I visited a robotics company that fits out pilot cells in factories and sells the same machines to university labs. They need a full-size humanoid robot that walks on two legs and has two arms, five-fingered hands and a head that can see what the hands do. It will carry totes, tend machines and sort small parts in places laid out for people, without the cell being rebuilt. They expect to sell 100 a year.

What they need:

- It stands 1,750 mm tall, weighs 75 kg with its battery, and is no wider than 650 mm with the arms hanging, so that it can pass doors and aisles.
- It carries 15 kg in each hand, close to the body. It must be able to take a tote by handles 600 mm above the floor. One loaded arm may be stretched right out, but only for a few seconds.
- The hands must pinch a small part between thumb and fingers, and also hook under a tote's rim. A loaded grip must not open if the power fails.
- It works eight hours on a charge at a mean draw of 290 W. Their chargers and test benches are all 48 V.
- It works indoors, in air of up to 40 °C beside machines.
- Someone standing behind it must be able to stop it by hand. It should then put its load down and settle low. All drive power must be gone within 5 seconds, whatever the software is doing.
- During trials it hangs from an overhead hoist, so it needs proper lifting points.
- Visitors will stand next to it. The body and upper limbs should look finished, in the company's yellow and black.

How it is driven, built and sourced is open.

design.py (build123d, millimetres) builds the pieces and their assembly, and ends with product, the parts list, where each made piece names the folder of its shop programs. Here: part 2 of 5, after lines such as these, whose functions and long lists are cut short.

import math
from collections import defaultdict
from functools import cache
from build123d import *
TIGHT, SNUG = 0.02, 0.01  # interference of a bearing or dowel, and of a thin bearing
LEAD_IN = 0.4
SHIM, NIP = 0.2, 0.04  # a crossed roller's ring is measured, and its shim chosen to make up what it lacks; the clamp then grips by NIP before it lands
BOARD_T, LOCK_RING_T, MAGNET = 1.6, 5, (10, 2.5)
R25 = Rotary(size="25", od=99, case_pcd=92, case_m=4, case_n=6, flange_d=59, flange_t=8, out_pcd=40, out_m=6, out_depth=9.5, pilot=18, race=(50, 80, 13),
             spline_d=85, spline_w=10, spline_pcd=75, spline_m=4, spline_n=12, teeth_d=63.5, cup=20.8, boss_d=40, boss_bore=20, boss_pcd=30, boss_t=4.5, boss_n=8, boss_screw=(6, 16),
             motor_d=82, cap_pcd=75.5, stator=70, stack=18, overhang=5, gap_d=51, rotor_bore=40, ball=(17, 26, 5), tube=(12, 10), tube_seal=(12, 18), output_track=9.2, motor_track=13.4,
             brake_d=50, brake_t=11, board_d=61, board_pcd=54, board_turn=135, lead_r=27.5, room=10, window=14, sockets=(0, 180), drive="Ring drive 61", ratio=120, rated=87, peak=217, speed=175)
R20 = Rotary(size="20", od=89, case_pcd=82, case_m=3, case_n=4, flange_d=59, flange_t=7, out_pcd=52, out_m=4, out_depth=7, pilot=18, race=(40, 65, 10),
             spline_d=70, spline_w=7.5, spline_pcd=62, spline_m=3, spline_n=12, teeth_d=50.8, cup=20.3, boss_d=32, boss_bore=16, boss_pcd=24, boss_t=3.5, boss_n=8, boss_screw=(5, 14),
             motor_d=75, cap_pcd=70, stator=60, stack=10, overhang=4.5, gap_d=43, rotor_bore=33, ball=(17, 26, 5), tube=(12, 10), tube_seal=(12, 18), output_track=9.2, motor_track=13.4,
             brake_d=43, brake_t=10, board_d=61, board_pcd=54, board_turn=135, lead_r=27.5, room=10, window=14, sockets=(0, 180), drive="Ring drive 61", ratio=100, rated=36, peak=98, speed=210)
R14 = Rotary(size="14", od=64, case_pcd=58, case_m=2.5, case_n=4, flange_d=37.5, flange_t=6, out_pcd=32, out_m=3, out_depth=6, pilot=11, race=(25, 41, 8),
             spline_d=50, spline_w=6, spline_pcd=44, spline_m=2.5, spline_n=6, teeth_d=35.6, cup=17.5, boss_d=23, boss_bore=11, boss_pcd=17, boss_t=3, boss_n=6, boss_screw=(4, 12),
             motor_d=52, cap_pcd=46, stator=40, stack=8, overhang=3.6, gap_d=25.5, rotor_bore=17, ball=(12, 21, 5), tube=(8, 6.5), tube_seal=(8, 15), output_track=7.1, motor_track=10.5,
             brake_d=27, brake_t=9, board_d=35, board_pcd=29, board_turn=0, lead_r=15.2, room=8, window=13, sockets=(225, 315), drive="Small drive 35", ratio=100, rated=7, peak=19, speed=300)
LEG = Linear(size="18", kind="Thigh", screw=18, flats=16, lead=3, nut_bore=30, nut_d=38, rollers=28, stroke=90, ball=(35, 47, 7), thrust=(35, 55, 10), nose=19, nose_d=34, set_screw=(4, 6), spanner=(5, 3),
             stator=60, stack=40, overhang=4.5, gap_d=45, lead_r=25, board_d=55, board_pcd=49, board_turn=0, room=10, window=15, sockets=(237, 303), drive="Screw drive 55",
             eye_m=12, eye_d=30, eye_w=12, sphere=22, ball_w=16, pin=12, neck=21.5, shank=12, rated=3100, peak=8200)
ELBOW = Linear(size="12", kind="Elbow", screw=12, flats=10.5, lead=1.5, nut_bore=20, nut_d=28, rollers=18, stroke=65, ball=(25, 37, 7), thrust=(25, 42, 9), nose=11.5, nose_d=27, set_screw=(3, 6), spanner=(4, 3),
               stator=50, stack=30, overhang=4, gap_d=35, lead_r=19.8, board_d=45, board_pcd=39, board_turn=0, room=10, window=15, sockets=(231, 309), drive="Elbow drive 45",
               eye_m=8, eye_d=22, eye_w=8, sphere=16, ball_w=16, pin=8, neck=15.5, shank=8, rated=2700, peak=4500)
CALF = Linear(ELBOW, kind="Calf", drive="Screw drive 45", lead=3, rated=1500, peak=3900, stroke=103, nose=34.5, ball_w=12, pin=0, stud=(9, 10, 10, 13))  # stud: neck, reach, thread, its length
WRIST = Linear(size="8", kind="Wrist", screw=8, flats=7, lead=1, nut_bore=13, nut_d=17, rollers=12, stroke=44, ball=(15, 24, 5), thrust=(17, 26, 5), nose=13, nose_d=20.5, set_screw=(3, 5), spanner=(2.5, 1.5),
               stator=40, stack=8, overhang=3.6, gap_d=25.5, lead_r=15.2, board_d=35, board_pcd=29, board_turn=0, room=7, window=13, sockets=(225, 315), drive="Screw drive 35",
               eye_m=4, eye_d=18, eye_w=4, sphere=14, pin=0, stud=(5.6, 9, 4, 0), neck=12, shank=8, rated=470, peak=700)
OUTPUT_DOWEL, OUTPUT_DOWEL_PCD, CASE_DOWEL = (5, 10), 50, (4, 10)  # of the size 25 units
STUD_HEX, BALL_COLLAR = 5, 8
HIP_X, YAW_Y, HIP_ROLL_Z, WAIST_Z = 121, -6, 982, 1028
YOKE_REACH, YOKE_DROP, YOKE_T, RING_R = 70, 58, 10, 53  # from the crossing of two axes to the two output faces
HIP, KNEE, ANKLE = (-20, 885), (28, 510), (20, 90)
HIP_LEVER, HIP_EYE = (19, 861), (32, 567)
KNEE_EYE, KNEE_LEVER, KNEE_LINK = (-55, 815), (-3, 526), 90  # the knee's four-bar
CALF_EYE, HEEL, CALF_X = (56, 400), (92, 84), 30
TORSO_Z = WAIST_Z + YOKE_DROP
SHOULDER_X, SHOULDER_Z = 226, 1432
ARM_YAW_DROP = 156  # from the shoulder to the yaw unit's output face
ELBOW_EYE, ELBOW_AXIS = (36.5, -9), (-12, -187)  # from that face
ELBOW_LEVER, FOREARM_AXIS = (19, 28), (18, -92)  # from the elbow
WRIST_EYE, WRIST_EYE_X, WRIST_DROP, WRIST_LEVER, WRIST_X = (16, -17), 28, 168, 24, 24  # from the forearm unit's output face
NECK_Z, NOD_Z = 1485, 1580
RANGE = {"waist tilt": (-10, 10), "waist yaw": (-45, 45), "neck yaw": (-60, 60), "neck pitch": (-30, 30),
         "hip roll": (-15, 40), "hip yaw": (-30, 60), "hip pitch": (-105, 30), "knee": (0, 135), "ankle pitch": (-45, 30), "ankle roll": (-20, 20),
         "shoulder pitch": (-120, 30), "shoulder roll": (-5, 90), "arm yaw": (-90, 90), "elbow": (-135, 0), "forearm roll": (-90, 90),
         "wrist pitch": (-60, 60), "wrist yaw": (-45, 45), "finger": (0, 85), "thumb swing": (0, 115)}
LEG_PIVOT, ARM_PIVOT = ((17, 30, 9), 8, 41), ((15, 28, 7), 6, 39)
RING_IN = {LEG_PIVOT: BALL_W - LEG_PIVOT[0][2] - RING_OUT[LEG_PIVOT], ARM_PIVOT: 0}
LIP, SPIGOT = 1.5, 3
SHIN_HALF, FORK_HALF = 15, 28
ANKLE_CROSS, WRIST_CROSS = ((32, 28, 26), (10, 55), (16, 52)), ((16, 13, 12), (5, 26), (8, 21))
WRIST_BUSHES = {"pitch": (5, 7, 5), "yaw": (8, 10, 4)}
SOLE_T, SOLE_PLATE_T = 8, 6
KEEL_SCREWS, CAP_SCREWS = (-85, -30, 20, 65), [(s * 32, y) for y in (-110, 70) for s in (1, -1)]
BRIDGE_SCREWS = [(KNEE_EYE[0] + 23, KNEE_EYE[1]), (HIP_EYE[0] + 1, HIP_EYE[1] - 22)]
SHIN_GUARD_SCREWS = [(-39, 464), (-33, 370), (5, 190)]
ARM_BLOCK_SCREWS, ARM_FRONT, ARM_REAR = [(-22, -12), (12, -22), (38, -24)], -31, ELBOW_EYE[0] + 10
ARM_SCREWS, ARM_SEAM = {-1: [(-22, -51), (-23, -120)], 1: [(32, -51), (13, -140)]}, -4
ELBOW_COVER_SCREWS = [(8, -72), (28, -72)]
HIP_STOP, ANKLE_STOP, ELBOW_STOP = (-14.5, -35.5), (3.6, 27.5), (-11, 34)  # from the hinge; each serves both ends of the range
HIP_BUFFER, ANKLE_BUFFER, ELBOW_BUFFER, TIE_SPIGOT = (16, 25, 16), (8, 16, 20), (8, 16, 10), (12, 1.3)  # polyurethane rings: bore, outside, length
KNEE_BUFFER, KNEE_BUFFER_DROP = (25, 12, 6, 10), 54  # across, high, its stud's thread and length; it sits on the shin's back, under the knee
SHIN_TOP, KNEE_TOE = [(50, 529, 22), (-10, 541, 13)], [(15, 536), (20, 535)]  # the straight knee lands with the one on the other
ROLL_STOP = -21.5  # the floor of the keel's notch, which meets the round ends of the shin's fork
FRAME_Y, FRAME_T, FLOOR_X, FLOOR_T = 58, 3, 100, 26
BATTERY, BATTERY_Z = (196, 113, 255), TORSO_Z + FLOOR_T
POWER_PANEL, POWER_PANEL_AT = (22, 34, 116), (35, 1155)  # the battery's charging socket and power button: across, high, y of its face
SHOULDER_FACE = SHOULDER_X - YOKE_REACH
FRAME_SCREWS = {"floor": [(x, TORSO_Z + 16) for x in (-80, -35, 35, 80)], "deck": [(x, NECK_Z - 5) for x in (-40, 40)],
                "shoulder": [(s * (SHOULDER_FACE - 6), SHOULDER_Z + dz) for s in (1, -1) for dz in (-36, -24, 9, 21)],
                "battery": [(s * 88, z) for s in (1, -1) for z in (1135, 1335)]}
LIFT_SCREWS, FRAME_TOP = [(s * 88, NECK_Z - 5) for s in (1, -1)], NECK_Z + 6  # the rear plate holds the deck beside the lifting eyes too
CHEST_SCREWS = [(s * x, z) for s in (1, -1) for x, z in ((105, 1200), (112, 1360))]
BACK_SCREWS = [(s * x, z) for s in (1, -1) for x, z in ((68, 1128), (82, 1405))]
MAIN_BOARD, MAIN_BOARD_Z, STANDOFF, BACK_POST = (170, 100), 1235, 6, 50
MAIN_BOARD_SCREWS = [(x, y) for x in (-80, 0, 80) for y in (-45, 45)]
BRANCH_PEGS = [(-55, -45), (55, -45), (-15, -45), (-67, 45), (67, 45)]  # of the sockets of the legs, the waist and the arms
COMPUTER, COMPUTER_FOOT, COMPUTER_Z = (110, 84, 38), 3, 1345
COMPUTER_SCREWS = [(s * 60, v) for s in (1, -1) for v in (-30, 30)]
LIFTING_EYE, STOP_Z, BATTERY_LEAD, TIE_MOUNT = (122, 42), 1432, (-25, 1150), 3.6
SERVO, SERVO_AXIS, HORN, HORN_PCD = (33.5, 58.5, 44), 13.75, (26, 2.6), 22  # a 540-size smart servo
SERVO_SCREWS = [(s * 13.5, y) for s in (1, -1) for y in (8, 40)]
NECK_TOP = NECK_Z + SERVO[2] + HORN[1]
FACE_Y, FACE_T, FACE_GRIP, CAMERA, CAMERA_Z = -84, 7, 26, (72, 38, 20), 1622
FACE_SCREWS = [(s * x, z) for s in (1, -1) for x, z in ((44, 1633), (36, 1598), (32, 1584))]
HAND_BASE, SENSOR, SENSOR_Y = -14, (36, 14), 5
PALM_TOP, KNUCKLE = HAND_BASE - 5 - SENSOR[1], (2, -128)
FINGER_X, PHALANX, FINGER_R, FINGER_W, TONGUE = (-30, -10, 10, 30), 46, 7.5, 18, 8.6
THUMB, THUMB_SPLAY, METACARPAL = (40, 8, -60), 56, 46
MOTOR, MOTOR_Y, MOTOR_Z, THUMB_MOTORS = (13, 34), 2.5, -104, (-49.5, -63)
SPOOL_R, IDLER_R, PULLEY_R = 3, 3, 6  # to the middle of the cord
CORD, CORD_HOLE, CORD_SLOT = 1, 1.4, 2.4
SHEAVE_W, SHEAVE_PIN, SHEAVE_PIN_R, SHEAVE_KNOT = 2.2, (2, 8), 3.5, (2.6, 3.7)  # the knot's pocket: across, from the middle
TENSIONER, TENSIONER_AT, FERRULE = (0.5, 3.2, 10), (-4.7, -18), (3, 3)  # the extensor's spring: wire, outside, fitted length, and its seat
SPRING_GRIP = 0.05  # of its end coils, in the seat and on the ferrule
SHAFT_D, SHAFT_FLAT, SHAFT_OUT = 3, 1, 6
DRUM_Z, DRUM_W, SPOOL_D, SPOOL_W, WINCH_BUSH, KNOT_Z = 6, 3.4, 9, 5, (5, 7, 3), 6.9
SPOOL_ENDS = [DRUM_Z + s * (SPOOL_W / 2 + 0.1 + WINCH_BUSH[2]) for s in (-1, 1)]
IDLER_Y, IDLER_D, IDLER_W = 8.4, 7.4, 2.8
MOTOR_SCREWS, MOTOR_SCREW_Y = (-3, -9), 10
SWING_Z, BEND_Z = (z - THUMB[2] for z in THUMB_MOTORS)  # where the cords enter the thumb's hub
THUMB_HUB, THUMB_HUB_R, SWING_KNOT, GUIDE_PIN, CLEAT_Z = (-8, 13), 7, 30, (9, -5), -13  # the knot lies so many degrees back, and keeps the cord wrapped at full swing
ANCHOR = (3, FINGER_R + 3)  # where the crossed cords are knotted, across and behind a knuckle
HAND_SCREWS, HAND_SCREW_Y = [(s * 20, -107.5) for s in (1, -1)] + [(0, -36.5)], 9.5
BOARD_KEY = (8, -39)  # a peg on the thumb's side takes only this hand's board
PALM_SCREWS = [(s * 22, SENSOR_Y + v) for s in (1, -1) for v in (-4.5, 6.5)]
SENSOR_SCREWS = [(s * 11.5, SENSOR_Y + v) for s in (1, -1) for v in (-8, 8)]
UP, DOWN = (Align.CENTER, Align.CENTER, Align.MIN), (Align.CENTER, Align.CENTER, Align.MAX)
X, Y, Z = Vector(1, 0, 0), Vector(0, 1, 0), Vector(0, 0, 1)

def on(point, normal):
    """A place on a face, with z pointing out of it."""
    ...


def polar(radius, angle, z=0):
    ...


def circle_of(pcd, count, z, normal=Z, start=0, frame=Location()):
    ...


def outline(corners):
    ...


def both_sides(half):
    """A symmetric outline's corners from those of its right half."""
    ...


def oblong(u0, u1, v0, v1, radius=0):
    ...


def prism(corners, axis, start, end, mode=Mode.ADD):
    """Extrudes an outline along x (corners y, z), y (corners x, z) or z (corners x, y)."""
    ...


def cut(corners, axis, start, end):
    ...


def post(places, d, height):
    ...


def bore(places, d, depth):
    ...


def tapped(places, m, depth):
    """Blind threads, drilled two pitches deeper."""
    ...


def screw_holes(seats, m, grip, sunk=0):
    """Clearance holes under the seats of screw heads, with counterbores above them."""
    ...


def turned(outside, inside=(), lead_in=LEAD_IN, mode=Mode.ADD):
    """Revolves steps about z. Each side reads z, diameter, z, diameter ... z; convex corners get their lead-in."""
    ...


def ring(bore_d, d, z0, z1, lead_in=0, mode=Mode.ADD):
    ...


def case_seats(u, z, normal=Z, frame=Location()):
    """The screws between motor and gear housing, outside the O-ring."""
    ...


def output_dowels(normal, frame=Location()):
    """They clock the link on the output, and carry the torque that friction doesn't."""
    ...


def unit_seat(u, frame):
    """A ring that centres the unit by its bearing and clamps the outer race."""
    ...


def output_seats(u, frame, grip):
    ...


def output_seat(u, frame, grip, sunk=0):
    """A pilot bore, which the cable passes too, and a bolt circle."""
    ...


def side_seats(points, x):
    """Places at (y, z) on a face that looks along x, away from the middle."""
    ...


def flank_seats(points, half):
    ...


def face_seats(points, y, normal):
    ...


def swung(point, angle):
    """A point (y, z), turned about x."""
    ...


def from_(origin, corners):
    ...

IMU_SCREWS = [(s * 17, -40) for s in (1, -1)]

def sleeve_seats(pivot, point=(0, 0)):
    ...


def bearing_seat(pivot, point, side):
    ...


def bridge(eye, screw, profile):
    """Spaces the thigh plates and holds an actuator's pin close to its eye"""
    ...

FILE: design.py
def make_lower_bridge():
    """Both stops of the knee: a toe in front, and behind it the slanted anvil for the shin's buffer."""
    ((ky, kz), (ty, tz), heel), slot = from_(HIP_EYE, [KNEE, *KNEE_TOE]), SHIN_HALF + 0.1
    low, high = from_((-ky, -kz), [swung((KNEE_BUFFER[1], along - KNEE_BUFFER_DROP), RANGE["knee"][1]) for along in (30, -14)])
    with BuildPart() as block:
        bridge(HIP_EYE, BRIDGE_SCREWS[1], [(-11, 12, 9), (ty, tz), heel, low, high, (high[0], high[1] + 4, 2), (11, 12, 20)])
        cut(oblong(-slot, slot, -30, LEG.eye_d / 2 + 0.7, 5.5), "z", -LEG.eye_d / 2 - 0.7, 20)
        cut(oblong(-slot, slot, -30, 0, 5.5), "z", -23, 20)
        for s in (1, -1):
            cut(oblong(11, 50, -40, 20), "x", s * (slot + 9), s * 50)
    return block.part


def make_knee_link():
    """Two are the rocker and two the coupler of each knee"""
    with BuildPart() as link:
        prism([(x, y, r) for y, x, r in both_sides([(11, -11, 11), (11, 6, 11), (6.5, 18, 20), (6.5, KNEE_LINK - 18, 20), (11, KNEE_LINK - 6, 11), (11, KNEE_LINK + 11, 11)])], "z", 0, 6.8)
        bore([Pos(0, 0, 7)], LEG.pin + 2, 7)
        bore([Pos(KNEE_LINK, 0, 7)], LEG.pin - 0.03, 7)
    return link.part


def make_link_pin():
    with BuildPart() as pin:
        turned((-23.9, 15.5, -21.9, LEG.pin, 22.4, LEG.pin - 0.1, 26))
        ring(9, 14, 22.4, 23.55, mode=Mode.SUBTRACT)
    return pin.part


def make_bush(d, seat, length, flange=0):
    with BuildPart() as bush:
        turned((-1, flange, 0, seat + 0.04, length - 1) if flange else (0, seat + 0.04, length), (-bool(flange), d + 0.06, length - bool(flange)), 0)
    return bush.part


def make_knee_hub():
    (d, _, _), m, half = LEG_PIVOT
    half -= RING_IN[LEG_PIVOT]
    with BuildPart() as hub:
        turned((-half, 25, -SHIN_HALF, 26.07, SHIN_HALF, 29, SHIN_HALF + 3, 25, half),
               (-half, d, SPIGOT + 0.2 - half, m, 20 - half, m - 1.25, half - 20, m, half - SPIGOT - 0.2, d, half))
    return hub.part


KNEE_BUFFER_SEAT = on(-Z * KNEE_BUFFER_DROP, Y)


def make_shin():
    (ay, az), slot = from_(KNEE, [ANKLE])[0], ANKLE_CROSS[0][0] / 2 + 1.05
    with BuildPart() as shin:
        prism(from_(KNEE, [*SHIN_TOP, (-48, 472, 30), (-48, 395, 60), (-19, 274, 200), (-1, 177, 200), (5, 120, 100), (5, 75, 15), (35, 75, 15), (35, 200, 200), (8, 365, 30), (8, 392, 11),
                           (69, 386, 11), (65, 414, 11), (KNEE[0], 436, 11), (KNEE[0], 482, 11), (50, 498, 14)]), "x", -FORK_HALF, FORK_HALF)
        prism(both_sides([(FORK_HALF, az - 20), (FORK_HALF, az + 36, 30), (SHIN_HALF, az + 85, 60), (SHIN_HALF, 50)]), "y", -90, 60, Mode.INTERSECT)
        cut(oblong(-slot, slot, az - 30, az + 37, 5.5), "y", -90, 60)
        for window in ([(-20, 476, 8), (-24, 412, 8), (10, 412, 8), (10, 476, 8)], [(-19, 355, 6), (8, 215, 6), (22, 215, 6), (-2, 355, 6)]):
            cut(from_(KNEE, window), "x", -FORK_HALF, FORK_HALF)
        for point, d in (((0, 0), 26), (from_(KNEE, [KNEE_LEVER])[0], LEG.pin + 2), (from_(KNEE, [CALF_EYE])[0], CALF.stud[2]), ((ay, az), ANKLE_CROSS[1][0] + 2)):
            bore(side_seats([point], FORK_HALF), d, 2 * FORK_HALF)
        bore(side_seats([(ay + ANKLE_STOP[0], az + ANKLE_STOP[1])], FORK_HALF), ANKLE_BUFFER[0] - TIGHT, 2 * FORK_HALF)
        tapped([KNEE_BUFFER_SEAT], KNEE_BUFFER[2], KNEE_BUFFER[3] + 2)
        for x in (SHIN_HALF, -SHIN_HALF):
            tapped(side_seats(from_(KNEE, SHIN_GUARD_SCREWS), x), 3, 8)
    return shin.part


def make_cross_block(cross):
    size, (thin, _), (thick, _) = cross
    with BuildPart() as block:
        prism(oblong(-size[1] / 2, size[1] / 2, -size[2] / 2, size[2] / 2, size[2] / 8), "x", -size[0] / 2, size[0] / 2)
        bore([on(X * size[0], X)], thin - TIGHT, 2 * size[0])
        bore([on(Y * size[1], Y)], thick, 2 * size[1])
    return block.part


def make_cross_pin(cross):
    """The thin pin passes through it, and so keeps it in the block."""
    _, (thin, _), (thick, length) = cross
    with BuildPart() as pin:
        turned((-length / 2, thick - 0.02, length / 2))
        bore([on(X * thick, X)], thin + 0.1, 2 * thick)
    return pin.part


def make_foot_keel():
    floor, gap, (hy, hz) = SOLE_T + SOLE_PLATE_T - ANKLE[1], ANKLE_CROSS[0][1] / 2 + 1.05, from_(ANKLE, [HEEL])[0]
    with BuildPart() as keel:
        prism([(-115, floor), (hy + 6, floor), (hy + 6, -35, 12), (hy + 11, hz - 8, 10), (hy + 11, hz + 11, 11), (hy - 11, hz + 11, 11), (hy - 11, -45, 10), (26, -45, 10), (26, 14), (gap, 14), (gap, ROLL_STOP, 5.5),
               (-gap, ROLL_STOP, 5.5), (-gap, 14), (-26, 14), (-26, -24, 10), (-115, floor + 14, 4)], "x", -SHIN_HALF, SHIN_HALF)
        for s in (1, -1):
            cut([(0, 14), (s * 13, 14, 13), (s * 13, -18), (s * 20, -18), (s * 20, 20), (0, 20)], "y", -30, 30)
        bore([on(Y * 26, Y)], ANKLE_CROSS[2][0] + 2, 52)
        bore(side_seats([(hy, hz)], SHIN_HALF), CALF.stud[2], 2 * SHIN_HALF)
        cut(oblong(-42, 16, -59, -38, 8), "x", -SHIN_HALF, SHIN_HALF)
        tapped([on((0, y - ANKLE[0], floor), -Z) for y in KEEL_SCREWS], 6, 12)
    return keel.part


def sole_outline():
    return both_sides([(36, -145, 16), (51, -125, 30), (51, -40, 100), (43, 108, 22)])


def make_sole_plate():
    with BuildPart() as plate:
        prism(sole_outline(), "z", 0, SOLE_PLATE_T)
        screw_holes([Pos(0, y, SOLE_PLATE_T) for y in KEEL_SCREWS], 6, SOLE_PLATE_T)
        screw_holes([Pos(x, y, SOLE_PLATE_T) for x, y in CAP_SCREWS], 5, SOLE_PLATE_T)
    return plate.part


def make_sole():
    with BuildPart() as sole:
        prism(sole_outline(), "z", 0, SOLE_T)
        bore([Pos(x, y, SOLE_T) for x, y in CAP_SCREWS + [(0, y) for y in KEEL_SCREWS]], 12, SOLE_T)
    return sole.part


# ======== Arms
ARM_YOKE_ROOT = Plane((0, YOKE_DROP, 0), Z, -Y).location
ARM_YOKE_UNIT = Pos(0, 0, -ARM_YAW_DROP) * Rot(Z=90)
ARM_BOLTS = Rot(Z=30)  # the elbow actuator's eye lies between two of the yaw output's bolts
ARM_RING, ARM_RING_T = R20.split + 5, 8
STRAP_HALF, STRAP_T, GUSSET_T = 38, 15, 10  # the arm yoke's upright
COWL_SCREWS = [(s * 20, -62) for s in (1, -1)]


def make_arm_yoke():
    """Sits on the shoulder's roll output; the yaw unit hangs under its ring. Two gussets tie the ring to the upright, up to where the shoulder yoke swings"""
    low, back = ARM_RING - ARM_YAW_DROP, YOKE_DROP + STRAP_T
    deck = low + ARM_RING_T
    with BuildPart() as yoke:
        prism([(-46, low), (back - 8, low), (back, -78), (back, STRAP_HALF), (YOKE_DROP, STRAP_HALF), (YOKE_DROP, -RING_R - 1, 12), (30, deck, 9), (-46, deck)], "x", -46, 46)
        prism(both_sides([(46, -46, 46), (46, 12, 40), (STRAP_HALF, 28, 10), (STRAP_HALF, back)]), "z", low, STRAP_HALF, Mode.INTERSECT)
        prism(both_sides([(46, low), (46, deck + 14), (STRAP_HALF, deck + 14), (STRAP_HALF, STRAP_HALF, STRAP_HALF)]), "y", -46, back, Mode.INTERSECT)
        cut(oblong(GUSSET_T - STRAP_HALF, STRAP_HALF - GUSSET_T, deck, 0, 10.5), "y", 0, YOKE_DROP)
        bore([Pos(0, 0, deck + 14)], R20.motor_d + 0.1, ARM_RING_T + 14)
        screw_holes(circle_of(R20.case_pcd, 6, ARM_RING + ARM_RING_T, frame=ARM_YOKE_UNIT), 3, ARM_RING_T)
        bore(case_seats(R20, ARM_RING, -Z, ARM_YOKE_UNIT), 5.9, 3.5)
        output_seat(R25, ARM_YOKE_ROOT, 7, STRAP_T - 7)
        bore(output_dowels(Z, ARM_YOKE_ROOT), OUTPUT_DOWEL[0] + TIGHT, STRAP_T)  # reamed through, from behind
        cut(oblong(-3.6, 3.6, -74, 0, 3.6), "y", YOKE_DROP, back)
        bore(face_seats(COWL_SCREWS, back, Y), 3, STRAP_T)
    return yoke.part


def make_bearing_retainer():
    u = R20
    with BuildPart() as retainer:
        turned((4, u.race[1] + 8, u.face - 2, u.od, u.face), (4, u.flange_d + 1, u.race0 + NIP, u.race[1] + 0.1, u.face))
        screw_holes(circle_of(u.case_pcd, 6, u.face - 2, -Z), u.case_m, 2)
    return retainer.part


def make_arm_block():
    """Joins the upper arm's plates under the yaw output. It holds the elbow actuator's eye high up behind that output, on a pin that runs on into the plates"""
    half, (ey, ez), wall = ARM_PIVOT[2], ELBOW_EYE, 8.5
    with BuildPart() as block:
        prism([(ARM_FRONT, 0), (ARM_FRONT, -19), (4, -19), (4, -30), (ARM_REAR, -30), (ARM_REAR, 0)], "x", -half, half)
        cut(oblong(wall - half, half - wall, -60, 60), "z", -30, ez - 9)
        cut(oblong(wall - half, half - wall, -60, ey - 8.5, 5.5), "z", -30, -7)
        cut(oblong(-ELBOW.clevis, ELBOW.clevis, ey - 14, 60, 5.5), "z", -30, 0)
        bore([Location()], R20.pilot, 30)
        screw_holes(output_seats(R20, ARM_BOLTS, 6), R20.out_m, 6, 1)
        bore(side_seats([ELBOW_EYE], half), ELBOW.pin - TIGHT, 2 * half)
        bore(flank_seats(ARM_BLOCK_SCREWS, half), 4, wall)
    return block.part


def make_arm_plate(side):
    inner, (ey, ez) = side * ARM_PIVOT[2], ELBOW_AXIS
    outer = inner + side * (ARM_PIVOT[0][2] + LIP)
    with BuildPart() as plate:
        prism([(ARM_REAR, 0, 3), (ARM_FRONT, 0, 3), (ARM_FRONT, ez - 19, 19), (ey + 17, ez - 19, 19), (ARM_REAR, -32, 60)], "x", inner, outer)
        cut([(27, -32, 8), (-15, -24, 8), (-15, -140, 7), (2, -140, 7)], "x", inner, outer)
        bore([on((inner, *ELBOW_EYE), -X * side)], ELBOW.pin + TIGHT, 9)
        bore([on((inner, ey + ELBOW_STOP[0], ez + ELBOW_STOP[1]), -X * side)], ELBOW_BUFFER[0] - TIGHT, 9)
        bearing_seat(ARM_PIVOT, ELBOW_AXIS, side)
        screw_holes(side_seats(ARM_BLOCK_SCREWS, inner + side * 4), 4, 4, 5)
        bore(side_seats(ARM_SCREWS[-1] + ARM_SCREWS[1], outer), 3, 9)
    return plate.part


ELBOW_UNIT = Pos(0, *FOREARM_AXIS) * Rot(Z=30)


def make_elbow_block():
    """The fronts of its horns meet the buffers when the arm is straight, and those of its cheeks when it is folded."""
    half, (ly, lz), (uy, uz) = ARM_PIVOT[2], ELBOW_LEVER, FOREARM_AXIS
    cheek, horn = (swung(ELBOW_STOP, -end)[0] + ELBOW_BUFFER[1] / 2 for end in RANGE["elbow"])
    with BuildPart() as block:
        prism([(uy - 34, uz + 1), (uy + 34, uz + 1), (uy + 34, uz + R14.face), (uy + 20, uz + R14.face, 5.5), (uy + 20, -30, 30), (ly + 8, lz + 10, 9), (horn, lz + 12, 2),
               (horn, 16, 5.5), (-14, 8, 10), (-14, -10, 12), (cheek, -22, 12), (cheek, -42, 12), (-2, -54, 20), (-2, uz + R14.face, 5.5), (uy - 34, uz + R14.face)], "x", 1 - half, half - 1)
        post([on((-half, 0, 0), X)], 19, 2 * half)
        cut(both_sides([(27.3, uz + R14.face), (27.3, uz + R14.face - 3.2, 3.2), (33.7, uz + R14.face - 3.2, 3.2), (33.7, uz + R14.face + 3, 5.5), (33, uz + R14.face + 7, 5.5), (33, -18, 5.5),
                        (28, -13, 3), (28, lz - 9, 5.5), (ELBOW.clevis, lz - 9), (ELBOW.clevis, 60)]), "y", -40, 70)
        with BuildSketch(Plane((0, uy, uz))) as corners:
            Rectangle(2 * half + 2, 70)
            RectangleRounded(2 * half, 68, 16, mode=Mode.SUBTRACT)
        extrude(corners.sketch, 20, mode=Mode.SUBTRACT)
        unit_seat(R14, ELBOW_UNIT)
        sleeve_seats(ARM_PIVOT)
        bore(side_seats([ELBOW_LEVER], half), ELBOW.pin - TIGHT, 2 * half)
        bore(side_seats(ELBOW_COVER_SCREWS, half - 1) + side_seats(ELBOW_COVER_SCREWS, 1 - half), 3, 5)
    return block.part


def spine_seats(frame):
    return [seat for k, seat in enumerate(output_seats(R14, frame, 5)) if k % 3 != 1]


def make_forearm_spine():
    half, slot, (ey, ez), w = WRIST_X - WRIST.stud[1] - STUD_HEX, WRIST_CROSS[0][0] / 2 + 0.05, WRIST_EYE, -WRIST_DROP
    boss, fork = half + WRIST_EYE_X - WRIST_X, slot + WRIST_BUSHES["pitch"][2]
    with BuildPart() as spine:
        prism([(-24, -5), (-27, -60, 60), (-19, -115, 60), (-6, w + 20, 20), (-6, w - 6, 6), (6, w - 6, 6), (6, w + 6, 20), (-6, -105, 40), (-8, -28, 6), (ey + 6, ez - 7, 5), (ey + 6, -5)], "x", -fork, fork)
        for s in (1, -1):
            cut(oblong(-40, 40, w + 22, 0), "x", s * half, s * fork)
        prism(oblong(-20, 20, -24, 22, 9), "z", -5, 0)
        post([on((-boss, ey, ez), X)], 10, 2 * boss)
        cut(oblong(-slot, slot, w - 20, w + 14, 2.2), "y", -30, 30)
        bore([Location()], R14.pilot, 3)
        bore([Location()], 8, 12)
        cut(oblong(-12, 5, -21, -8, 3.5), "x", -half, half)
        screw_holes(spine_seats(Location()), R14.out_m, 5)
        bore(side_seats([WRIST_EYE], boss), WRIST.stud[2], 2 * boss)
        bore(side_seats([(0, w)], fork), WRIST_BUSHES["pitch"][1], 2 * fork)
    return spine.part


def make_wrist_yoke():
    half, gap = WRIST_X - WRIST.stud[1] - STUD_HEX, WRIST_CROSS[0][1] / 2 + 0.05
    with BuildPart() as yoke:
        prism(both_sides([(17, -13, 8), (17, 18, 6), (half, WRIST_LEVER + 5.5)]), "z", HAND_BASE - 5, HAND_BASE)
        for s in (1, -1):
            prism(both_sides([(7, HAND_BASE), (7, 7, 7)]), "y", s * gap, s * WRIST_CROSS[2][1] / 2)
        prism(from_((-WRIST_LEVER, 0), both_sides([(5.5, HAND_BASE), (5.5, 5.5, 5.5)])), "x", -half, half)
        bore([on(-Y * 12, -Y)], WRIST_BUSHES["yaw"][1], 24)
        bore(side_seats([(WRIST_LEVER, 0)], half), WRIST.stud[2], 2 * half)
        screw_holes([Pos(x, y, HAND_BASE) for x, y in SENSOR_SCREWS], 3, 5)
    return yoke.part


# ======== Torso frame
SHOULDER_UNIT = Plane((0, 0, 0), Y, -X).location
WAIST_ROOT = Plane((0, YAW_Y, 0), Y, -Z).location


def edge_threads(points):
    for s in (1, -1):
        tapped(face_seats(points, s * FRAME_Y, Y * s), 5, 10.5)


def make_torso_floor():
    with BuildPart() as floor:
        prism(oblong(-FLOOR_X, FLOOR_X, -FRAME_Y, FRAME_Y, 4), "z", 0, FLOOR_T)
        cut(oblong(-30, 30, -42, 30, 8), "z", 9, FLOOR_T)
        cut(oblong(-9, 9, 20, FRAME_Y), "z", 9, FLOOR_T)
        for s in (1, -1):
            cut(oblong(s * 36, s * 95, -43, 43, 8), "z", 4, FLOOR_T)
        output_seat(R25, WAIST_ROOT, 5, 4)
        edge_threads(from_((0, TORSO_Z), FRAME_SCREWS["floor"]))
    return floor.part


def make_shoulder_plate():
    with BuildPart() as plate:
        prism(both_sides([(32, -50.5, 10), (FRAME_Y, -41), (FRAME_Y, 26), (32, 50.5, 10)]), "x", -1, -R25.face)
        unit_seat(R25, SHOULDER_UNIT)
        edge_threads(from_((SHOULDER_FACE, SHOULDER_Z), FRAME_SCREWS["shoulder"][:4]))
    return plate.part


def make_neck_deck():
    with BuildPart() as deck:
        prism(both_sides([(50, -FRAME_Y, 4), (50, 30, 12), (LIFTING_EYE[0] + 12, 30, 10), (LIFTING_EYE[0] + 12, FRAME_Y, 10)]), "z", -10, 0)
        bore([Pos(s * LIFTING_EYE[0], LIFTING_EYE[1]) for s in (1, -1)], 8, 10)
        screw_holes([on((x, -y, -6), -Z) for x, y in SERVO_SCREWS], 2.5, 6, 4)
        cut(oblong(-28, 28, 22, 44, 8), "z", -10, 0)
        bore([Pos(x, y) for x, y in COLLAR_SCREWS], 3, 10)
        edge_threads(from_((0, NECK_Z), FRAME_SCREWS["deck"]))
        tapped(face_seats(from_((0, NECK_Z), LIFT_SCREWS), FRAME_Y, Y), 5, 10.5)
    return deck.part


def make_frame_plate(rear):
    """Flat: x across, y up from the torso's floor."""
    spots = lambda points: [Pos(x, z - TORSO_Z, FRAME_T) for x, z in points]
    flank = [(96, 1375, 10)] if rear else [(96, 1180, 6), (113, 1192, 6), (113, 1208, 6), (96, 1220, 6), (96, 1330, 10), (120, 1352, 6)]
    top = [(116, 1460, 10), (98, FRAME_TOP, 6)] if rear else [(70, 1460, 10), (48, FRAME_TOP, 6)]
    with BuildPart() as plate:
        prism(from_((0, TORSO_Z), both_sides([(96, 1094, 4), *flank, (155, 1391, 4), (155, 1458, 4), *top])), "z", 0, FRAME_T)
        windows = [oblong(-12, 12, 1088, 1116, 5), oblong(-55, 55, 1135, 1175, 8), oblong(-68, 68, 1202, 1268, 8), oblong(-48, 48, 1300, 1385, 8), oblong(-60, 60, 1402, 1452, 8)] if rear else \
            [[(-70, 1150, 8), (-12, 1240, 8), (-70, 1330, 8)], [(70, 1150, 8), (12, 1240, 8), (70, 1330, 8)], both_sides([(0, 1222, 8), (62, 1124, 8)]), both_sides([(0, 1258, 8), (70, 1375, 8)]), oblong(-60, 60, 1402, 1452, 8)]
        for window in windows:
            cut(from_((0, TORSO_Z), window), "z", 0, FRAME_T)
        screw_holes(spots(sum(FRAME_SCREWS.values(), [])), 5, FRAME_T)
        if rear:
            screw_holes(spots(LIFT_SCREWS), 5, FRAME_T)
            bore(spots(from_((0, -MAIN_BOARD_Z), MAIN_BOARD_SCREWS) + from_((0, -COMPUTER_Z), COMPUTER_SCREWS) + BACK_SCREWS), 3, FRAME_T)
        else:
            screw_holes(spots(CHEST_SCREWS), 5, FRAME_T)
    return plate.part


def make_main_board():
    with BuildPart() as board:
        prism(oblong(-MAIN_BOARD[0] / 2, MAIN_BOARD[0] / 2, -MAIN_BOARD[1] / 2, MAIN_BOARD[1] / 2), "z", 0, BOARD_T)
        bore([Pos(x, y, BOARD_T) for x, y in MAIN_BOARD_SCREWS], 3.2, BOARD_T)
        bore([Pos(x, y, BOARD_T) for x, y in BRANCH_PEGS], 3, BOARD_T)
    return board.part


def make_standoff(length):
    with BuildPart() as standoff:
        with BuildSketch():
            RegularPolygon(2.75, 6, major_radius=False)
        extrude(amount=length)
        Cylinder(1.5, FRAME_T, align=DOWN)
        bore([Pos(0, 0, length)], 3, min(length - 1, 8))
    return standoff.part


def battery_seats():
    return [seat for s in (1, -1) for seat in face_seats(from_((0, BATTERY_Z), FRAME_SCREWS["battery"]), s * FRAME_Y, Y * s)]


def power_panel(gap=0):
    (w, h, _), (x, z) = POWER_PANEL, POWER_PANEL_AT
    return oblong(x - w / 2 - gap, x + w / 2 + gap, z - h / 2 - gap, z + h / 2 + gap, 5 + gap)


def make_battery():
    """It stands clear of the frame on eight pads. Its charging socket and power button look through the back cover."""
    (x, z), face = from_((0, BATTERY_Z), [POWER_PANEL_AT])[0], POWER_PANEL[2]
    with BuildPart() as battery:
        prism(oblong(-BATTERY[0] / 2, BATTERY[0] / 2, 0, BATTERY[2], 6), "y", -BATTERY[1] / 2, BATTERY[1] / 2)
        post([seat * Pos(0, 0, -2) for seat in battery_seats()], 14, 2)
        bore(battery_seats(), 5, 10)
        prism(from_((0, BATTERY_Z), power_panel()), "y", 0, face)
        bore([on((x, face, z - 7), Y)], 14, 10)
        post([on((x, face, z + 9), Y)], 11, 1)
    return battery.part


def make_computer():
    width, height, depth = COMPUTER
    with BuildPart() as computer:
        prism(oblong(-width / 2, width / 2, -height / 2, height / 2, 4), "z", 0, depth)
        prism(oblong(-width / 2 - 10, width / 2 + 10, -36, 36, 3), "z", 0, COMPUTER_FOOT)
        screw_holes([Pos(x, y, COMPUTER_FOOT) for x, y in COMPUTER_SCREWS], 3, COMPUTER_FOOT)
        with Locations(*(Pos(s * 26, 0, depth) for s in (1, -1))):  # its two fans
            Cylinder(22, 6, align=DOWN, mode=Mode.SUBTRACT)
            Cylinder(9, 6, align=DOWN)
    return computer.part


def make_imu():
    with BuildPart() as imu:
        prism(oblong(-21, 21, -12, 12, 3), "z", 0, 3)
        prism(oblong(-13, 13, -12, 12, 2), "z", 0, 14)
        screw_holes([Pos(x, 0, 3) for x, _ in IMU_SCREWS], 3, 3)
    return imu.part


def make_tie_mount():
    """The bundle lies along y on its bridge."""
    with BuildPart() as saddle:
        prism(oblong(-6, 6, -6, 6, 1), "z", 0, 1)
        prism(both_sides([(5, 1), (3.5, TIE_MOUNT)]), "x", -2, 2)
        cut(oblong(-2, 2, 1, 2.6), "x", -2, 2)
    return saddle.part


def make_lifting_eye():
    with BuildPart() as eye:
        turned((-10, 8, 0, 17, 12))
        with Locations(on(Z * 26.5, Y)):
            Torus(15, 3.2)
    return eye.part


def make_stop_button():
    with BuildPart() as button:
        turned((-28, 15, -10, 16, 0, 20, 5, 13, 11, 30, 22), lead_in=1)
    return button.part


def make_stop_nut():
    with BuildPart() as nut:
        ring(16, 21, 0, 4, LEAD_IN)
    return nut.part


# ======== Neck and head frame
NOD_SERVO = Plane((SERVO[2] / 2, 0, NOD_Z - NECK_TOP), Y, X).location


def make_servo():
    """The output face lies on z = 0."""
    with BuildPart() as servo:
        prism(oblong(-SERVO[0] / 2, SERVO[0] / 2, -SERVO_AXIS, SERVO[1] - SERVO_AXIS, 3), "z", -SERVO[2], 0)
        bore([Location()], 12.1, 8)
        bore([on((x, y, -SERVO[2]), -Z) for x, y in SERVO_SCREWS], 2.5, 5)
    return servo.part


def make_servo_horn():
    with BuildPart() as horn:
        turned((-8, 12, 0.1, HORN[0], HORN[1]))
        bore(circle_of(HORN_PCD, 4, HORN[1], start=45), 2.5, HORN[1])
    return horn.part


def make_neck_post():
    back = -SERVO[2] / 2
    with BuildPart() as neck:
        prism([(16, 0), (16, 4), (back, 4, 5.5), (back, 94), (back - 6, 94), (back - 6, 0)], "y", -18, 18)
        screw_holes(circle_of(HORN_PCD, 4, 4, start=45), 2.5, 4)
        screw_holes([NOD_SERVO * on((x, y, -SERVO[2] - 6), -Z) for x, y in SERVO_SCREWS], 2.5, 6)
    return neck.part


def make_head_frame():
    side, spots = SERVO[2] / 2 + HORN[1], lambda points: face_seats(from_((0, NOD_Z), points), FACE_Y, -Y)
    with BuildPart() as frame:
        prism([(16, -16, 15), (16, 16, 15), (FACE_Y + FACE_T, 30), (FACE_Y + FACE_T, -2), (-34, 3, 12), (-16, -16, 10)], "x", side, side + 12)
        prism(both_sides([(38, -2, 4), (50, 40, 4), (50, 60, 4)]), "y", FACE_Y, FACE_Y + FACE_T)
        screw_holes(circle_of(HORN_PCD, 4, side + 6, start=45, frame=Plane.YZ.location), 2.5, 6, 6)
        bore(spots(FACE_SCREWS), 2.3, FACE_T + 1)
        bore(spots([(s * 15, CAMERA_Z) for s in (1, -1)]), 3.4, FACE_T)
        cut(oblong(-9, 9, CAMERA_Z - NOD_Z - 7, CAMERA_Z - NOD_Z + 7, 3.5), "y", FACE_Y, FACE_Y + FACE_T)
    return frame.part


def make_camera():
    with BuildPart() as camera:
        prism(oblong(-CAMERA[0] / 2, CAMERA[0] / 2, -CAMERA[2] / 2, CAMERA[2] / 2, 8), "y", 0, -CAMERA[1])
        for x, d in ((-24, 10), (-2, 4), (8, 5), (24, 10)):
            bore([on((x, -CAMERA[1], 0), -Y)], d, 1.5)
        bore([on((s * 15, 0, 0), Y) for s in (1, -1)], 3, 6)
    return camera.part


# ======== Hands
def motor_places(thumb):
    """The six gear motors, each with its shaft along z: four fingers, the thumb's swing, its bend"""
    return [Plane((x, MOTOR_Y, MOTOR_Z), -X, -Z).location for x in FINGER_X] + [Plane((thumb * MOTOR[1] / 2, MOTOR_Y, z), -Z * thumb, X * thumb).location for z in THUMB_MOTORS]


def motor_pins():
    return [Vector(0, -MOTOR[0] / 2, -MOTOR[1] / 2 + 2 * k) for k in range(-2, 3)]


def motor_seats(y, frame=Location()):
    return [frame * on((0, y, z), Y) for z in MOTOR_SCREWS]

# Both cords leave the drum square to its axis, and two idlers on this axle turn them toward the knuckle
IDLER_AXLE = Pos(0, IDLER_Y, DRUM_Z + IDLER_R) * Rot(Y=180)
CLEAT, SWING_CLEAT = on((3.6, 2.4 - FINGER_R, CLEAT_Z), -Y), on((10.6, 0, 7), (9, 0, 7))
HAND_BOARD = Plane((0, MOTOR_Y - MOTOR[0] / 2, 0), X, -Y).location


def make_finger_motor():
    with BuildPart() as motor:
        prism(oblong(-MOTOR[0] / 2, MOTOR[0] / 2, -MOTOR[0] / 2, MOTOR[0] / 2, 2), "z", -MOTOR[1], 0)
        bore([Location()], SHAFT_D + 0.05, 6)
        post([on(pin, -Y) for pin in motor_pins()], 0.6, 2.6)
        bore(motor_seats(MOTOR[0] / 2), 2, 3.5)
    return motor.part


def make_finger_shaft():
    with BuildPart() as shaft:
        turned((-6, SHAFT_D, SHAFT_OUT), lead_in=0)
        cut(oblong(SHAFT_FLAT, 2, -2, 2), "z", SPOOL_ENDS[0], SHAFT_OUT)
    return shaft.part


def make_spool():
    """Winds the flexor in as it pays the extensor out; they are one cord, knotted in its bore. It runs in a bush at each end, so the motor's shaft bears only torque"""
    (z0, z1), journal = SPOOL_ENDS, WINCH_BUSH[0]
    with BuildPart() as spool:
        turned((z0, journal, DRUM_Z - SPOOL_W / 2, SPOOL_D, DRUM_Z - DRUM_W / 2, 2 * SPOOL_R - CORD, DRUM_Z + DRUM_W / 2, SPOOL_D, DRUM_Z + SPOOL_W / 2, journal, z1), (z0, SHAFT_D + 0.03, z1), 0)
        prism(oblong(SHAFT_FLAT + 0.015, 1.6, -1.2, 1.2), "z", z0, z1)
        bore([on((SPOOL_R, 0, KNOT_Z), X)], CORD_HOLE, SPOOL_R)
    return spool.part


def make_idler():
    with BuildPart() as idler:
        turned((-IDLER_W / 2, IDLER_D, -CORD_HOLE / 2, 2 * IDLER_R - CORD, CORD_HOLE / 2, IDLER_D, IDLER_W / 2), (-IDLER_W / 2, 3.1, IDLER_W / 2), 0)
    return idler.part


def make_hand_board(thumb):
    """It ends before the fingers' spools, which can so be strung with the board in place. Each hand has its own, as the thumb's motors lie end for end."""
    with BuildPart() as board:
        prism(both_sides([(15, -107, 1.5), (15, -111, 2), (25, -111, 2), (25, -107, 1.5), (34, -107, 2), (34, -78, 4), (19, -42, 4), (8, -33.5, 2)]), "z", 0, BOARD_T)
        bore([Pos(x, z, BOARD_T) for x, z in HAND_SCREWS], 2.4, BOARD_T)
        bore([Pos(at(place, pin)[0], at(place, pin)[2], BOARD_T) for place in motor_places(thumb) for pin in motor_pins()], 0.8, BOARD_T)
        bore([Pos(thumb * BOARD_KEY[0], BOARD_KEY[1], BOARD_T)], 2.2, BOARD_T)
    return board.part


def fork_slot(x, y, z):
    cut(oblong(y - 20, y + 20, z - 20, z + FINGER_R + 0.7), "x", x - TONGUE / 2 - 0.25, x + TONGUE / 2 + 0.25)


def knot_holes(seats, depth):
    """A cord is drawn tight through each and knotted in its recess"""
    bore(seats, CORD_HOLE, depth)
    bore([seat * Pos(0, 0, 8) for seat in seats], 2.6, 9.5)


def anchor_seats(x, y, z):
    return [on((x + s * ANCHOR[0], y + FINGER_R, z + ANCHOR[1]), Y) for s in (1, -1)]


def cleat(seat):
    """A cord's end is wound on a screw and clamped under its head: this tightens the whole loop from outside"""
    bore([seat * Pos(0, 0, 6)], 5.4, 6)
    bore([seat], 1.7, 7.5)


def winch_pocket():
    """Open to the back of the hand: for the motor, the spool and its bushes. The idlers go in from the knuckle's side."""
    half, end, lane = MOTOR[0] / 2 + 0.3, SPOOL_ENDS[1] + 0.3, IDLER_W / 2 + 0.25
    with BuildPart(mode=Mode.PRIVATE) as pocket:
        prism(oblong(-half, half, -12, MOTOR[0] / 2), "z", -MOTOR[1] - 0.5, 0.15)
        prism(both_sides([(WINCH_BUSH[1] / 2 + 0.05, -12), (WINCH_BUSH[1] / 2 + 0.05, WINCH_BUSH[1] / 2 + 0.05, WINCH_BUSH[1] / 2 + 0.05)]), "z", 0, end)
        prism(oblong(-SPOOL_D / 2 - 0.4, SPOOL_D / 2 + 0.4, -12, SPOOL_D / 2 + 0.4), "z", DRUM_Z - SPOOL_W / 2 - 0.3, DRUM_Z + SPOOL_W / 2 + 0.3)
        for s in (1, -1):
            prism(oblong(s * SPOOL_R - lane, s * SPOOL_R + lane, IDLER_Y - IDLER_D / 2 - 0.3, IDLER_Y + IDLER_D / 2 + 0.3), "z", DRUM_Z - 1.2, end)
        prism(oblong(-SPOOL_R - lane, SPOOL_R + lane, -1.5, IDLER_Y + IDLER_D / 2 + 0.3), "z", end, end + IDLER_D + 0.5)
    return pocket.part


def make_palm(thumb):
    back, (ky, kz), (tx, ty, tz) = MOTOR_Y - MOTOR[0] / 2, KNUCKLE, THUMB
    low, high, winches, pocket = tz + THUMB_HUB[0] - 0.25, tz + THUMB_HUB[1] + 0.25, motor_places(thumb), winch_pocket()
    with BuildPart() as palm:
        prism(both_sides([(40, kz - FINGER_R), (40, -112, 20), (41, -70, 30), (27, PALM_TOP, 4)]), "y", back, 18)
        prism([(back, PALM_TOP), (back, kz + 12), (ky - FINGER_R, kz + 9), (ky - FINGER_R, kz - FINGER_R, FINGER_R), (ky + FINGER_R, kz - FINGER_R, FINGER_R), (ky + FINGER_R, kz + 8), (16.6, kz + 9.5, 4), (17, -60, 80), (15, PALM_TOP)],
              "x", -50, 50, Mode.INTERSECT)
        for z, s in ((high, 1), (low, -1)):
            prism([(thumb * 24, ty - 7), (thumb * (tx + 7), ty - 7, 7), (thumb * (tx + 7), ty + 7, 7), (thumb * 24, ty + 7)], "z", z, z + s * 4.75)
        cut([(thumb * (tx - 8.5), -10), (thumb * 60, -10), (thumb * 60, 30), (thumb * (tx - 8.5), 30)], "z", low, high)
        cut(oblong(thumb * (tx - 10), thumb * 60, ty + 7, 30), "z", low - 6, high + 6)
        opposed = Pos(thumb * tx, ty) * Rot(Z=90 + thumb * (RANGE["thumb swing"][1] - 90))
        for start, floor in ((0, low), (THUMB_HUB_R + 0.1, low - 16)):  # room for the thumb in front of the palm
            add(opposed * prism(oblong(start, 40, -THUMB_HUB_R - 0.5, THUMB_HUB_R + 0.5), "z", floor, high, Mode.PRIVATE), mode=Mode.SUBTRACT)
        bore([Pos(thumb * tx, ty, high + 4.75)], 3, 29)
        post([HAND_BOARD * Pos(thumb * BOARD_KEY[0], BOARD_KEY[1])], 1.8, BOARD_T)
        for place in winches:
            add(place * pocket, mode=Mode.SUBTRACT)
            screw_holes(motor_seats(MOTOR_SCREW_Y, place), 2, MOTOR_SCREW_Y - MOTOR[0] / 2, 6)
        for x in FINGER_X:
            fork_slot(x, ky, kz)
            bore(anchor_seats(x, ky, kz), CORD_HOLE, 2 * FINGER_R)
        bore(side_seats([KNUCKLE, at(winches[0] * IDLER_AXLE)[1:]], 45), 3, 90)
        bore([Pos(*at(winches[-1] * IDLER_AXLE)[:2], PALM_TOP)], 3, 38)
        screw_holes(face_seats(HAND_SCREWS, HAND_SCREW_Y, Y), 2, HAND_SCREW_Y - back, 10)
        bore([Pos(x, y, PALM_TOP) for x, y in PALM_SCREWS], 2.3, 8)
    return palm.part


def make_sheave():
    """The cords bear on it, and the one that bends the joint passes a hole in its rim and is knotted in the pocket. Two pins pass the torque to the finger"""
    pocket, reach = SHEAVE_KNOT
    with BuildPart() as sheave:
        ring(3.1, 2 * PULLEY_R - CORD, 0, SHEAVE_W)
        bore(circle_of(2 * SHEAVE_PIN_R, 2, SHEAVE_W), SHEAVE_PIN[0] + 0.05, SHEAVE_W)
        bore([Pos(0, -reach, SHEAVE_W)], pocket, SHEAVE_W)
        bore([on((0, -PULLEY_R, SHEAVE_W / 2), -Y)], CORD + 0.2, PULLEY_R - reach)
    return sheave.part


def make_tensioner():
    wire, d, length = TENSIONER
    with BuildPart() as spring:
        ring(d - 2 * wire, d, 0, length)
    return spring.part


def make_ferrule():
    """Crimped on the cord; its neck sticks in the spring's end coil."""
    wire, outer, _ = TENSIONER
    with BuildPart() as ferrule:
        turned((-2 * wire, outer - 2 * wire + SPRING_GRIP, 0, FERRULE[0], FERRULE[1]), (-2 * wire, CORD, FERRULE[1]), 0)
    return ferrule.part


def finger_root():
    """A tongue, slotted for its sheave, which turns in the fork before it."""
    for s in (1, -1):
        cut(oblong(-20, 20, -FINGER_R - 0.7, 20), "x", s * TONGUE / 2, s * 20)
    bore([on(X * CORD_SLOT / 2, X)], 2 * FINGER_R + 2, CORD_SLOT)
    bore([on(X * 10, X)], 3.2, 20)
    bore(side_seats([(s * SHEAVE_PIN_R, 0) for s in (1, -1)], 10), SHEAVE_PIN[0], 20)


def finger_blank(length):
    prism(oblong(-FINGER_R, FINGER_R, -length - FINGER_R, FINGER_R, FINGER_R), "x", -FINGER_W / 2, FINGER_W / 2)
    prism(oblong(-FINGER_W / 2, FINGER_W / 2, -FINGER_R - 0.2, FINGER_R + 0.2, 4.5), "z", -length - 10, 10, Mode.INTERSECT)


def make_phalanx():
    """The crossed cords pass through its middle. Behind them the extensor ends on a spring, which keeps the winch's loop taut."""
    (y, z), edge = TENSIONER_AT, PULLEY_R + 0.2
    with BuildPart() as phalanx:
        finger_blank(PHALANX)
        finger_root()
        fork_slot(0, 0, -PHALANX)
        cut([(edge, -4), (-edge, -4), (-edge, z + 4), (y + 1.5, z + 4), (y + 1.5, -PHALANX), (edge, -PHALANX)], "x", -CORD_SLOT / 2, CORD_SLOT / 2)
        bore([Pos(0, y, z)], TENSIONER[1] - SPRING_GRIP, 1)
        bore([Pos(0, y, z - 1)], TENSIONER[1] + 0.4, PHALANX)
        bore([Pos(0, y, z + 5)], CORD_HOLE, 5)
        bore([on((10, 0, -PHALANX), X)], 3, 20)
    return phalanx.part


# Sections of the end phalanges: z, y, half width, half thickness, corner
FINGER_ROWS = [(-12, 0, 8.8, 7.3, 4.5), (-26, 0.4, 8.8, 7.3, 5.5), (-44, 5.4, 8, 6, 5.4), (-51, 8, 6, 4.4, 4), (-54, 9.4, 3, 2, 1.8)]
THUMB_ROWS = [(-12, 0, 8.8, 7.3, 4.5), (-26, 0.4, 8.8, 7.3, 5), (-36, 0.2, 8.8, 7.3, 4.5), (-48, -3, 8, 6, 4), (-53.5, -7, 5.5, 2.5, 2)]
TIP_PAD, THUMB_PAD = (Pos(0, y, z) * Rot(X=tilt) * Plane((0, 0, -13), X, Y).location for y, z, tilt in ((5.5, -24, 14), (8.3, -32.5, -38)))
FINGERTIP, THUMB_TIP, TIP_SEAM = (FINGER_ROWS, TIP_PAD, 22.4), (THUMB_ROWS, THUMB_PAD, 34), -23


def make_fingertip(sections, pad, bed):
    """Middle and end phalanx in one, with a seam between them. A finger's has a set bend; the thumb's pad lies on a bevel, to face the fingers' pads. bed: the length of the pad's flat."""
    with BuildPart() as tip:
        finger_blank(PHALANX)
        cut(oblong(-20, 20, -80, -12), "x", -20, 20)
        loft([Pos(0, y, z) * outline(oblong(-w, w, -t, t, r)) for z, y, w, t, r in sections], ruled=True)
        seam(prism(oblong(-12, 12, -12, 4), "z", TIP_SEAM, TIP_SEAM + 0.8, Mode.PRIVATE), prism(oblong(-8.2, 8.2, -6.4, 7, 4.8), "z", TIP_SEAM - 1, TIP_SEAM + 2, Mode.PRIVATE))
        finger_root()
        cut(oblong(-CORD_SLOT / 2, CORD_SLOT / 2, -10, CORD / 2 - PULLEY_R), "z", CLEAT_Z, 0)
        cleat(CLEAT)
        with Locations(pad):
            Box(20, bed, 10, align=UP, mode=Mode.SUBTRACT)
    return tip.part


def make_finger_pad():
    with BuildPart() as pad:
        prism(oblong(-6, 6, -11, 11, 4), "z", 0, 2)
    return pad.part


THUMB_KNUCKLE = Pos(8, 0, 0) * Rot(Y=-THUMB_SPLAY) * Pos(0, 0, -METACARPAL) * Rot(Z=90)


def make_metacarpal():
    """The thumb's first bone swings about z, across the palm. The cords that bend the thumb each make a turn round an idler on its pin."""
    (low, high), r, lane = THUMB_HUB, THUMB_HUB_R, IDLER_W + 0.3
    with BuildPart() as shank:
        finger_blank(METACARPAL)
        keep(both_sides([(THUMB_HUB_R - 0.1, -5), (THUMB_HUB_R - 0.1, -20), (FINGER_W / 2 + 1, -36), (FINGER_W / 2 + 1, -60)]), "y")
        fork_slot(0, 0, -METACARPAL)
        knot_holes(anchor_seats(0, 0, -METACARPAL), 2 * FINGER_R)
        bore([on((10, 0, -METACARPAL), X)], 3, 20)
    along = THUMB_KNUCKLE * Pos(0, 0, METACARPAL)
    with BuildPart() as bone:
        prism([(-r, -r, r), (16, -r), (16, r), (-r, r, r)], "z", low, high)
        cut([(9, high), (16, high), (16, 4)], "y", -8, 8)
        add(along * shank.part)
        ring(2 * PULLEY_R - CORD, 15, SWING_Z - 1.2, SWING_Z + 1.2, mode=Mode.SUBTRACT)
        bore([Pos(0, 0, high)], 3.2, high - low)
        knot_holes([Pos(polar(PULLEY_R, s * SWING_KNOT, high)) for s in (1, -1)], 3)  # one for each hand
        bore([on((14, 0, SWING_Z), X)], CORD_HOLE, 8)
        cleat(SWING_CLEAT)
        with Locations(along):
            Box(2.4, 2 * PULLEY_R - 0.8, METACARPAL, align=DOWN, mode=Mode.SUBTRACT)
        cut([(-10, -10), (4.5, -10), (4.5, -3), (11, -2), (11, 2), (4.5, 3), (4.5, 10), (-10, 10)], "z", BEND_Z - lane, BEND_Z + lane)
        bore(face_seats([GUIDE_PIN], 10, Y), 3, 20)
    return bone.part


def make_force_sensor():
    with BuildPart() as sensor:
        turned((0, SENSOR[0], SENSOR[1]))
        prism(oblong(-26, 26, -8, 10, 4), "z", 0, 3)
        screw_holes([Pos(x, y - SENSOR_Y, 3) for x, y in PALM_SCREWS], 3, 3)
        bore([Pos(x, y - SENSOR_Y, SENSOR[1]) for x, y in SENSOR_SCREWS], 3, 6)
    return sensor.part


# ======== Covers
# Rows: height, half width, front, back, the front corners' bevel (across, deep), the rear corners' bevel, and how far the flanks and the middle drop.
WALL, DRAFT, TAPER = 2.4, 0.02, 0.012  # draft of the chest's and of the limbs' mouldings
SHUT_OFF = 0.055  # edges along which a mould's halves shut on each other lean by 3 degrees or more
CHEST = [(1090, 111, -93, 104, 20, 26, 22, 30), (1100, 118, -101, 112, 22, 28, 24, 34), (1128, 122, -104, 117, 25, 30, 26, 38), (1302, 128, -112, 120, 36, 36, 28, 40, 20, 9),
         (1311, 132, -117, 120, 41, 40, 30, 40, 20, 9), (1368, 151, -123, 120, 50, 52, 44, 48), (1392, 161.5, -123, 120, 58, 53, 52, 50), (1452, 161.5, -108, 120, 60, 38, 54, 50),
         (1478, 161.5, -93, 104, 58, 42, 54, 40), (1488, 154, -82, 94, 54, 40, 48, 32), (1497, 106, -56, 84, 18, 30, 24, 26), (1524, 83, -8, 70, 8, 5, 16, 18)]
THIGH = [(466, 58, -78, 66, 22, 20, 6, 6), (562, 60, -95, 72, 25, 20, 6, 6), (576, 61, -98, 74, 25, 22, 6, 6), (712, 66, -97, 84, 25, 22, 8, 8), (722, 66, -96.5, 106, 25, 22, 12, 18),
         (782, 65.1, -93.4, 118, 24, 21, 13, 22), (790, 65, -93, 118, 24, 21, 13, 22), (835, 62, -76, 106, 17, 16, 13, 20), (872, 60.5, -60, 80, 10, 12, 12, 12), (925, 59.5, -40, 70, 6, 8, 3, 3)]
SHIN = [(124, 31.5, -6, 50, 10, 7, 4, 4), (150, 26.5, -8, 50, 10, 8, 4, 4), (190, 21.5, -12, 50, 9, 9, 4, 4), (235, 21, -21, 50, 9, 9, 4, 4), (274, 22, -30, 50, 9, 10, 4, 4), (340, 26, -46, 50, 11, 12, 4, 4),
        (394, 31, -60, 50, 13, 14, 4, 4), (440, 42, -73, 50, 17, 16, 4, 4), (490, 50, -90, 50, 20, 23, 4, 4), (547, 55.5, -94, 50, 23, 21, 4, 4), (556, 56, -94, 50, 23, 21, 4, 4)]
UPPER_ARM = [(-200, 52, -58, 62, 12, 14, 12, 12), (-100, 52, -70, 64, 16, 20, 14, 14), (-45, 52, -72, 66, 20, 22, 16, 16), (18, 55, -70, 68, 22, 22, 18, 18), (31, 51, -64, 63, 20, 20, 18, 18)]
ELBOW_CUFF = [(-94, 41, -19, 55, 14, 8, 14, 8), (-80, 45, -22, 58, 12, 8, 12, 8), (-40, 47, -22, 68, 12, 8, 14, 12), (0, 47, -22, 66, 12, 8, 14, 12)]
ARM_BAND = [(-122, 52, -64, 74, 18, 18, 14, 14), (-80, 52, -64, 74, 18, 18, 14, 14)]
FOOT = [(-143, 35, -36, 20, 8, 6, 2, 2), (-126, 49, -44, 20, 12, 8, 2, 2), (-92, 50, -50, 20, 14, 10, 2, 2), (-38, 50, -80, 20, 28, 36, 2, 2), (-20, 49, -80, 20, 27, 36, 2, 2), (-8, 48.5, -55, 20, 14, 12, 2, 2),
        (90, 43, -55, 20, 12, 12, 2, 2), (106, 30, -50, 20, 8, 10, 2, 2)]  # along y; its "front" is the top
HAND_BACK = [(-121, 43, -15, 12, 9, 7, 2, 2), (-100, 44, -19, 12, 12, 9, 2, 2), (-72, 41, -21, 12, 13, 9, 2, 2), (-46, 30, -21, 12, 10, 7, 2, 2), (-30, 21, -20, 12, 7, 4, 2, 2), (-20, 13, -19, 12, 5, 3, 2, 2)]
COLLAR = [(1486, 68, -76, 57, 12, 12, 18, 18), (1500, 66, -66, 57, 22, 20, 18, 18), (1522, 61, -52, 56, 34, 32, 20, 20), (1540, 49, -46, 50, 27, 26, 22, 22), (1558, 43, -42, 44, 22, 22, 20, 20)]
# Helmet rows: height, half width, front, back, how much the face narrows.
HELMET = [(1540, 52, -118, 52, 0.42), (1562, 65, -126, 70, 0.42), (1590, 74.5, -131, 87, 0.38), (1618, 80.5, -135, 99, 0.29), (1648, 87, -143, 106, 0.22), (1672, 90, -145, 108, 0.2), (1696, 88, -134, 105, 0.17),
          (1718, 79, -111, 95, 0.13), (1735, 62, -80, 76, 0.08), (1745, 39, -48, 49, 0.04), (1750, 10, -11, 13, 0)]
NECKLINE, COWL_R, COWL_SEAM, THIGH_BACK, VISOR_Z = (70, -78, 58), 58, 50, 66, 1646
LIGHT_LINE = [(82, 1371), (48, 1366), (44, 1361)]
BROW, TOE_SEAM, MICROPHONE, SEAM_DEPTH = (1672, 57), -94, (34, 1678), 0.9  # the brow's centre height and radius
VENTS, VENT_PITCH, VENT = 7, 5.5, (2.6, 9, 4)  # a row of slanted slots: wide, high, lean
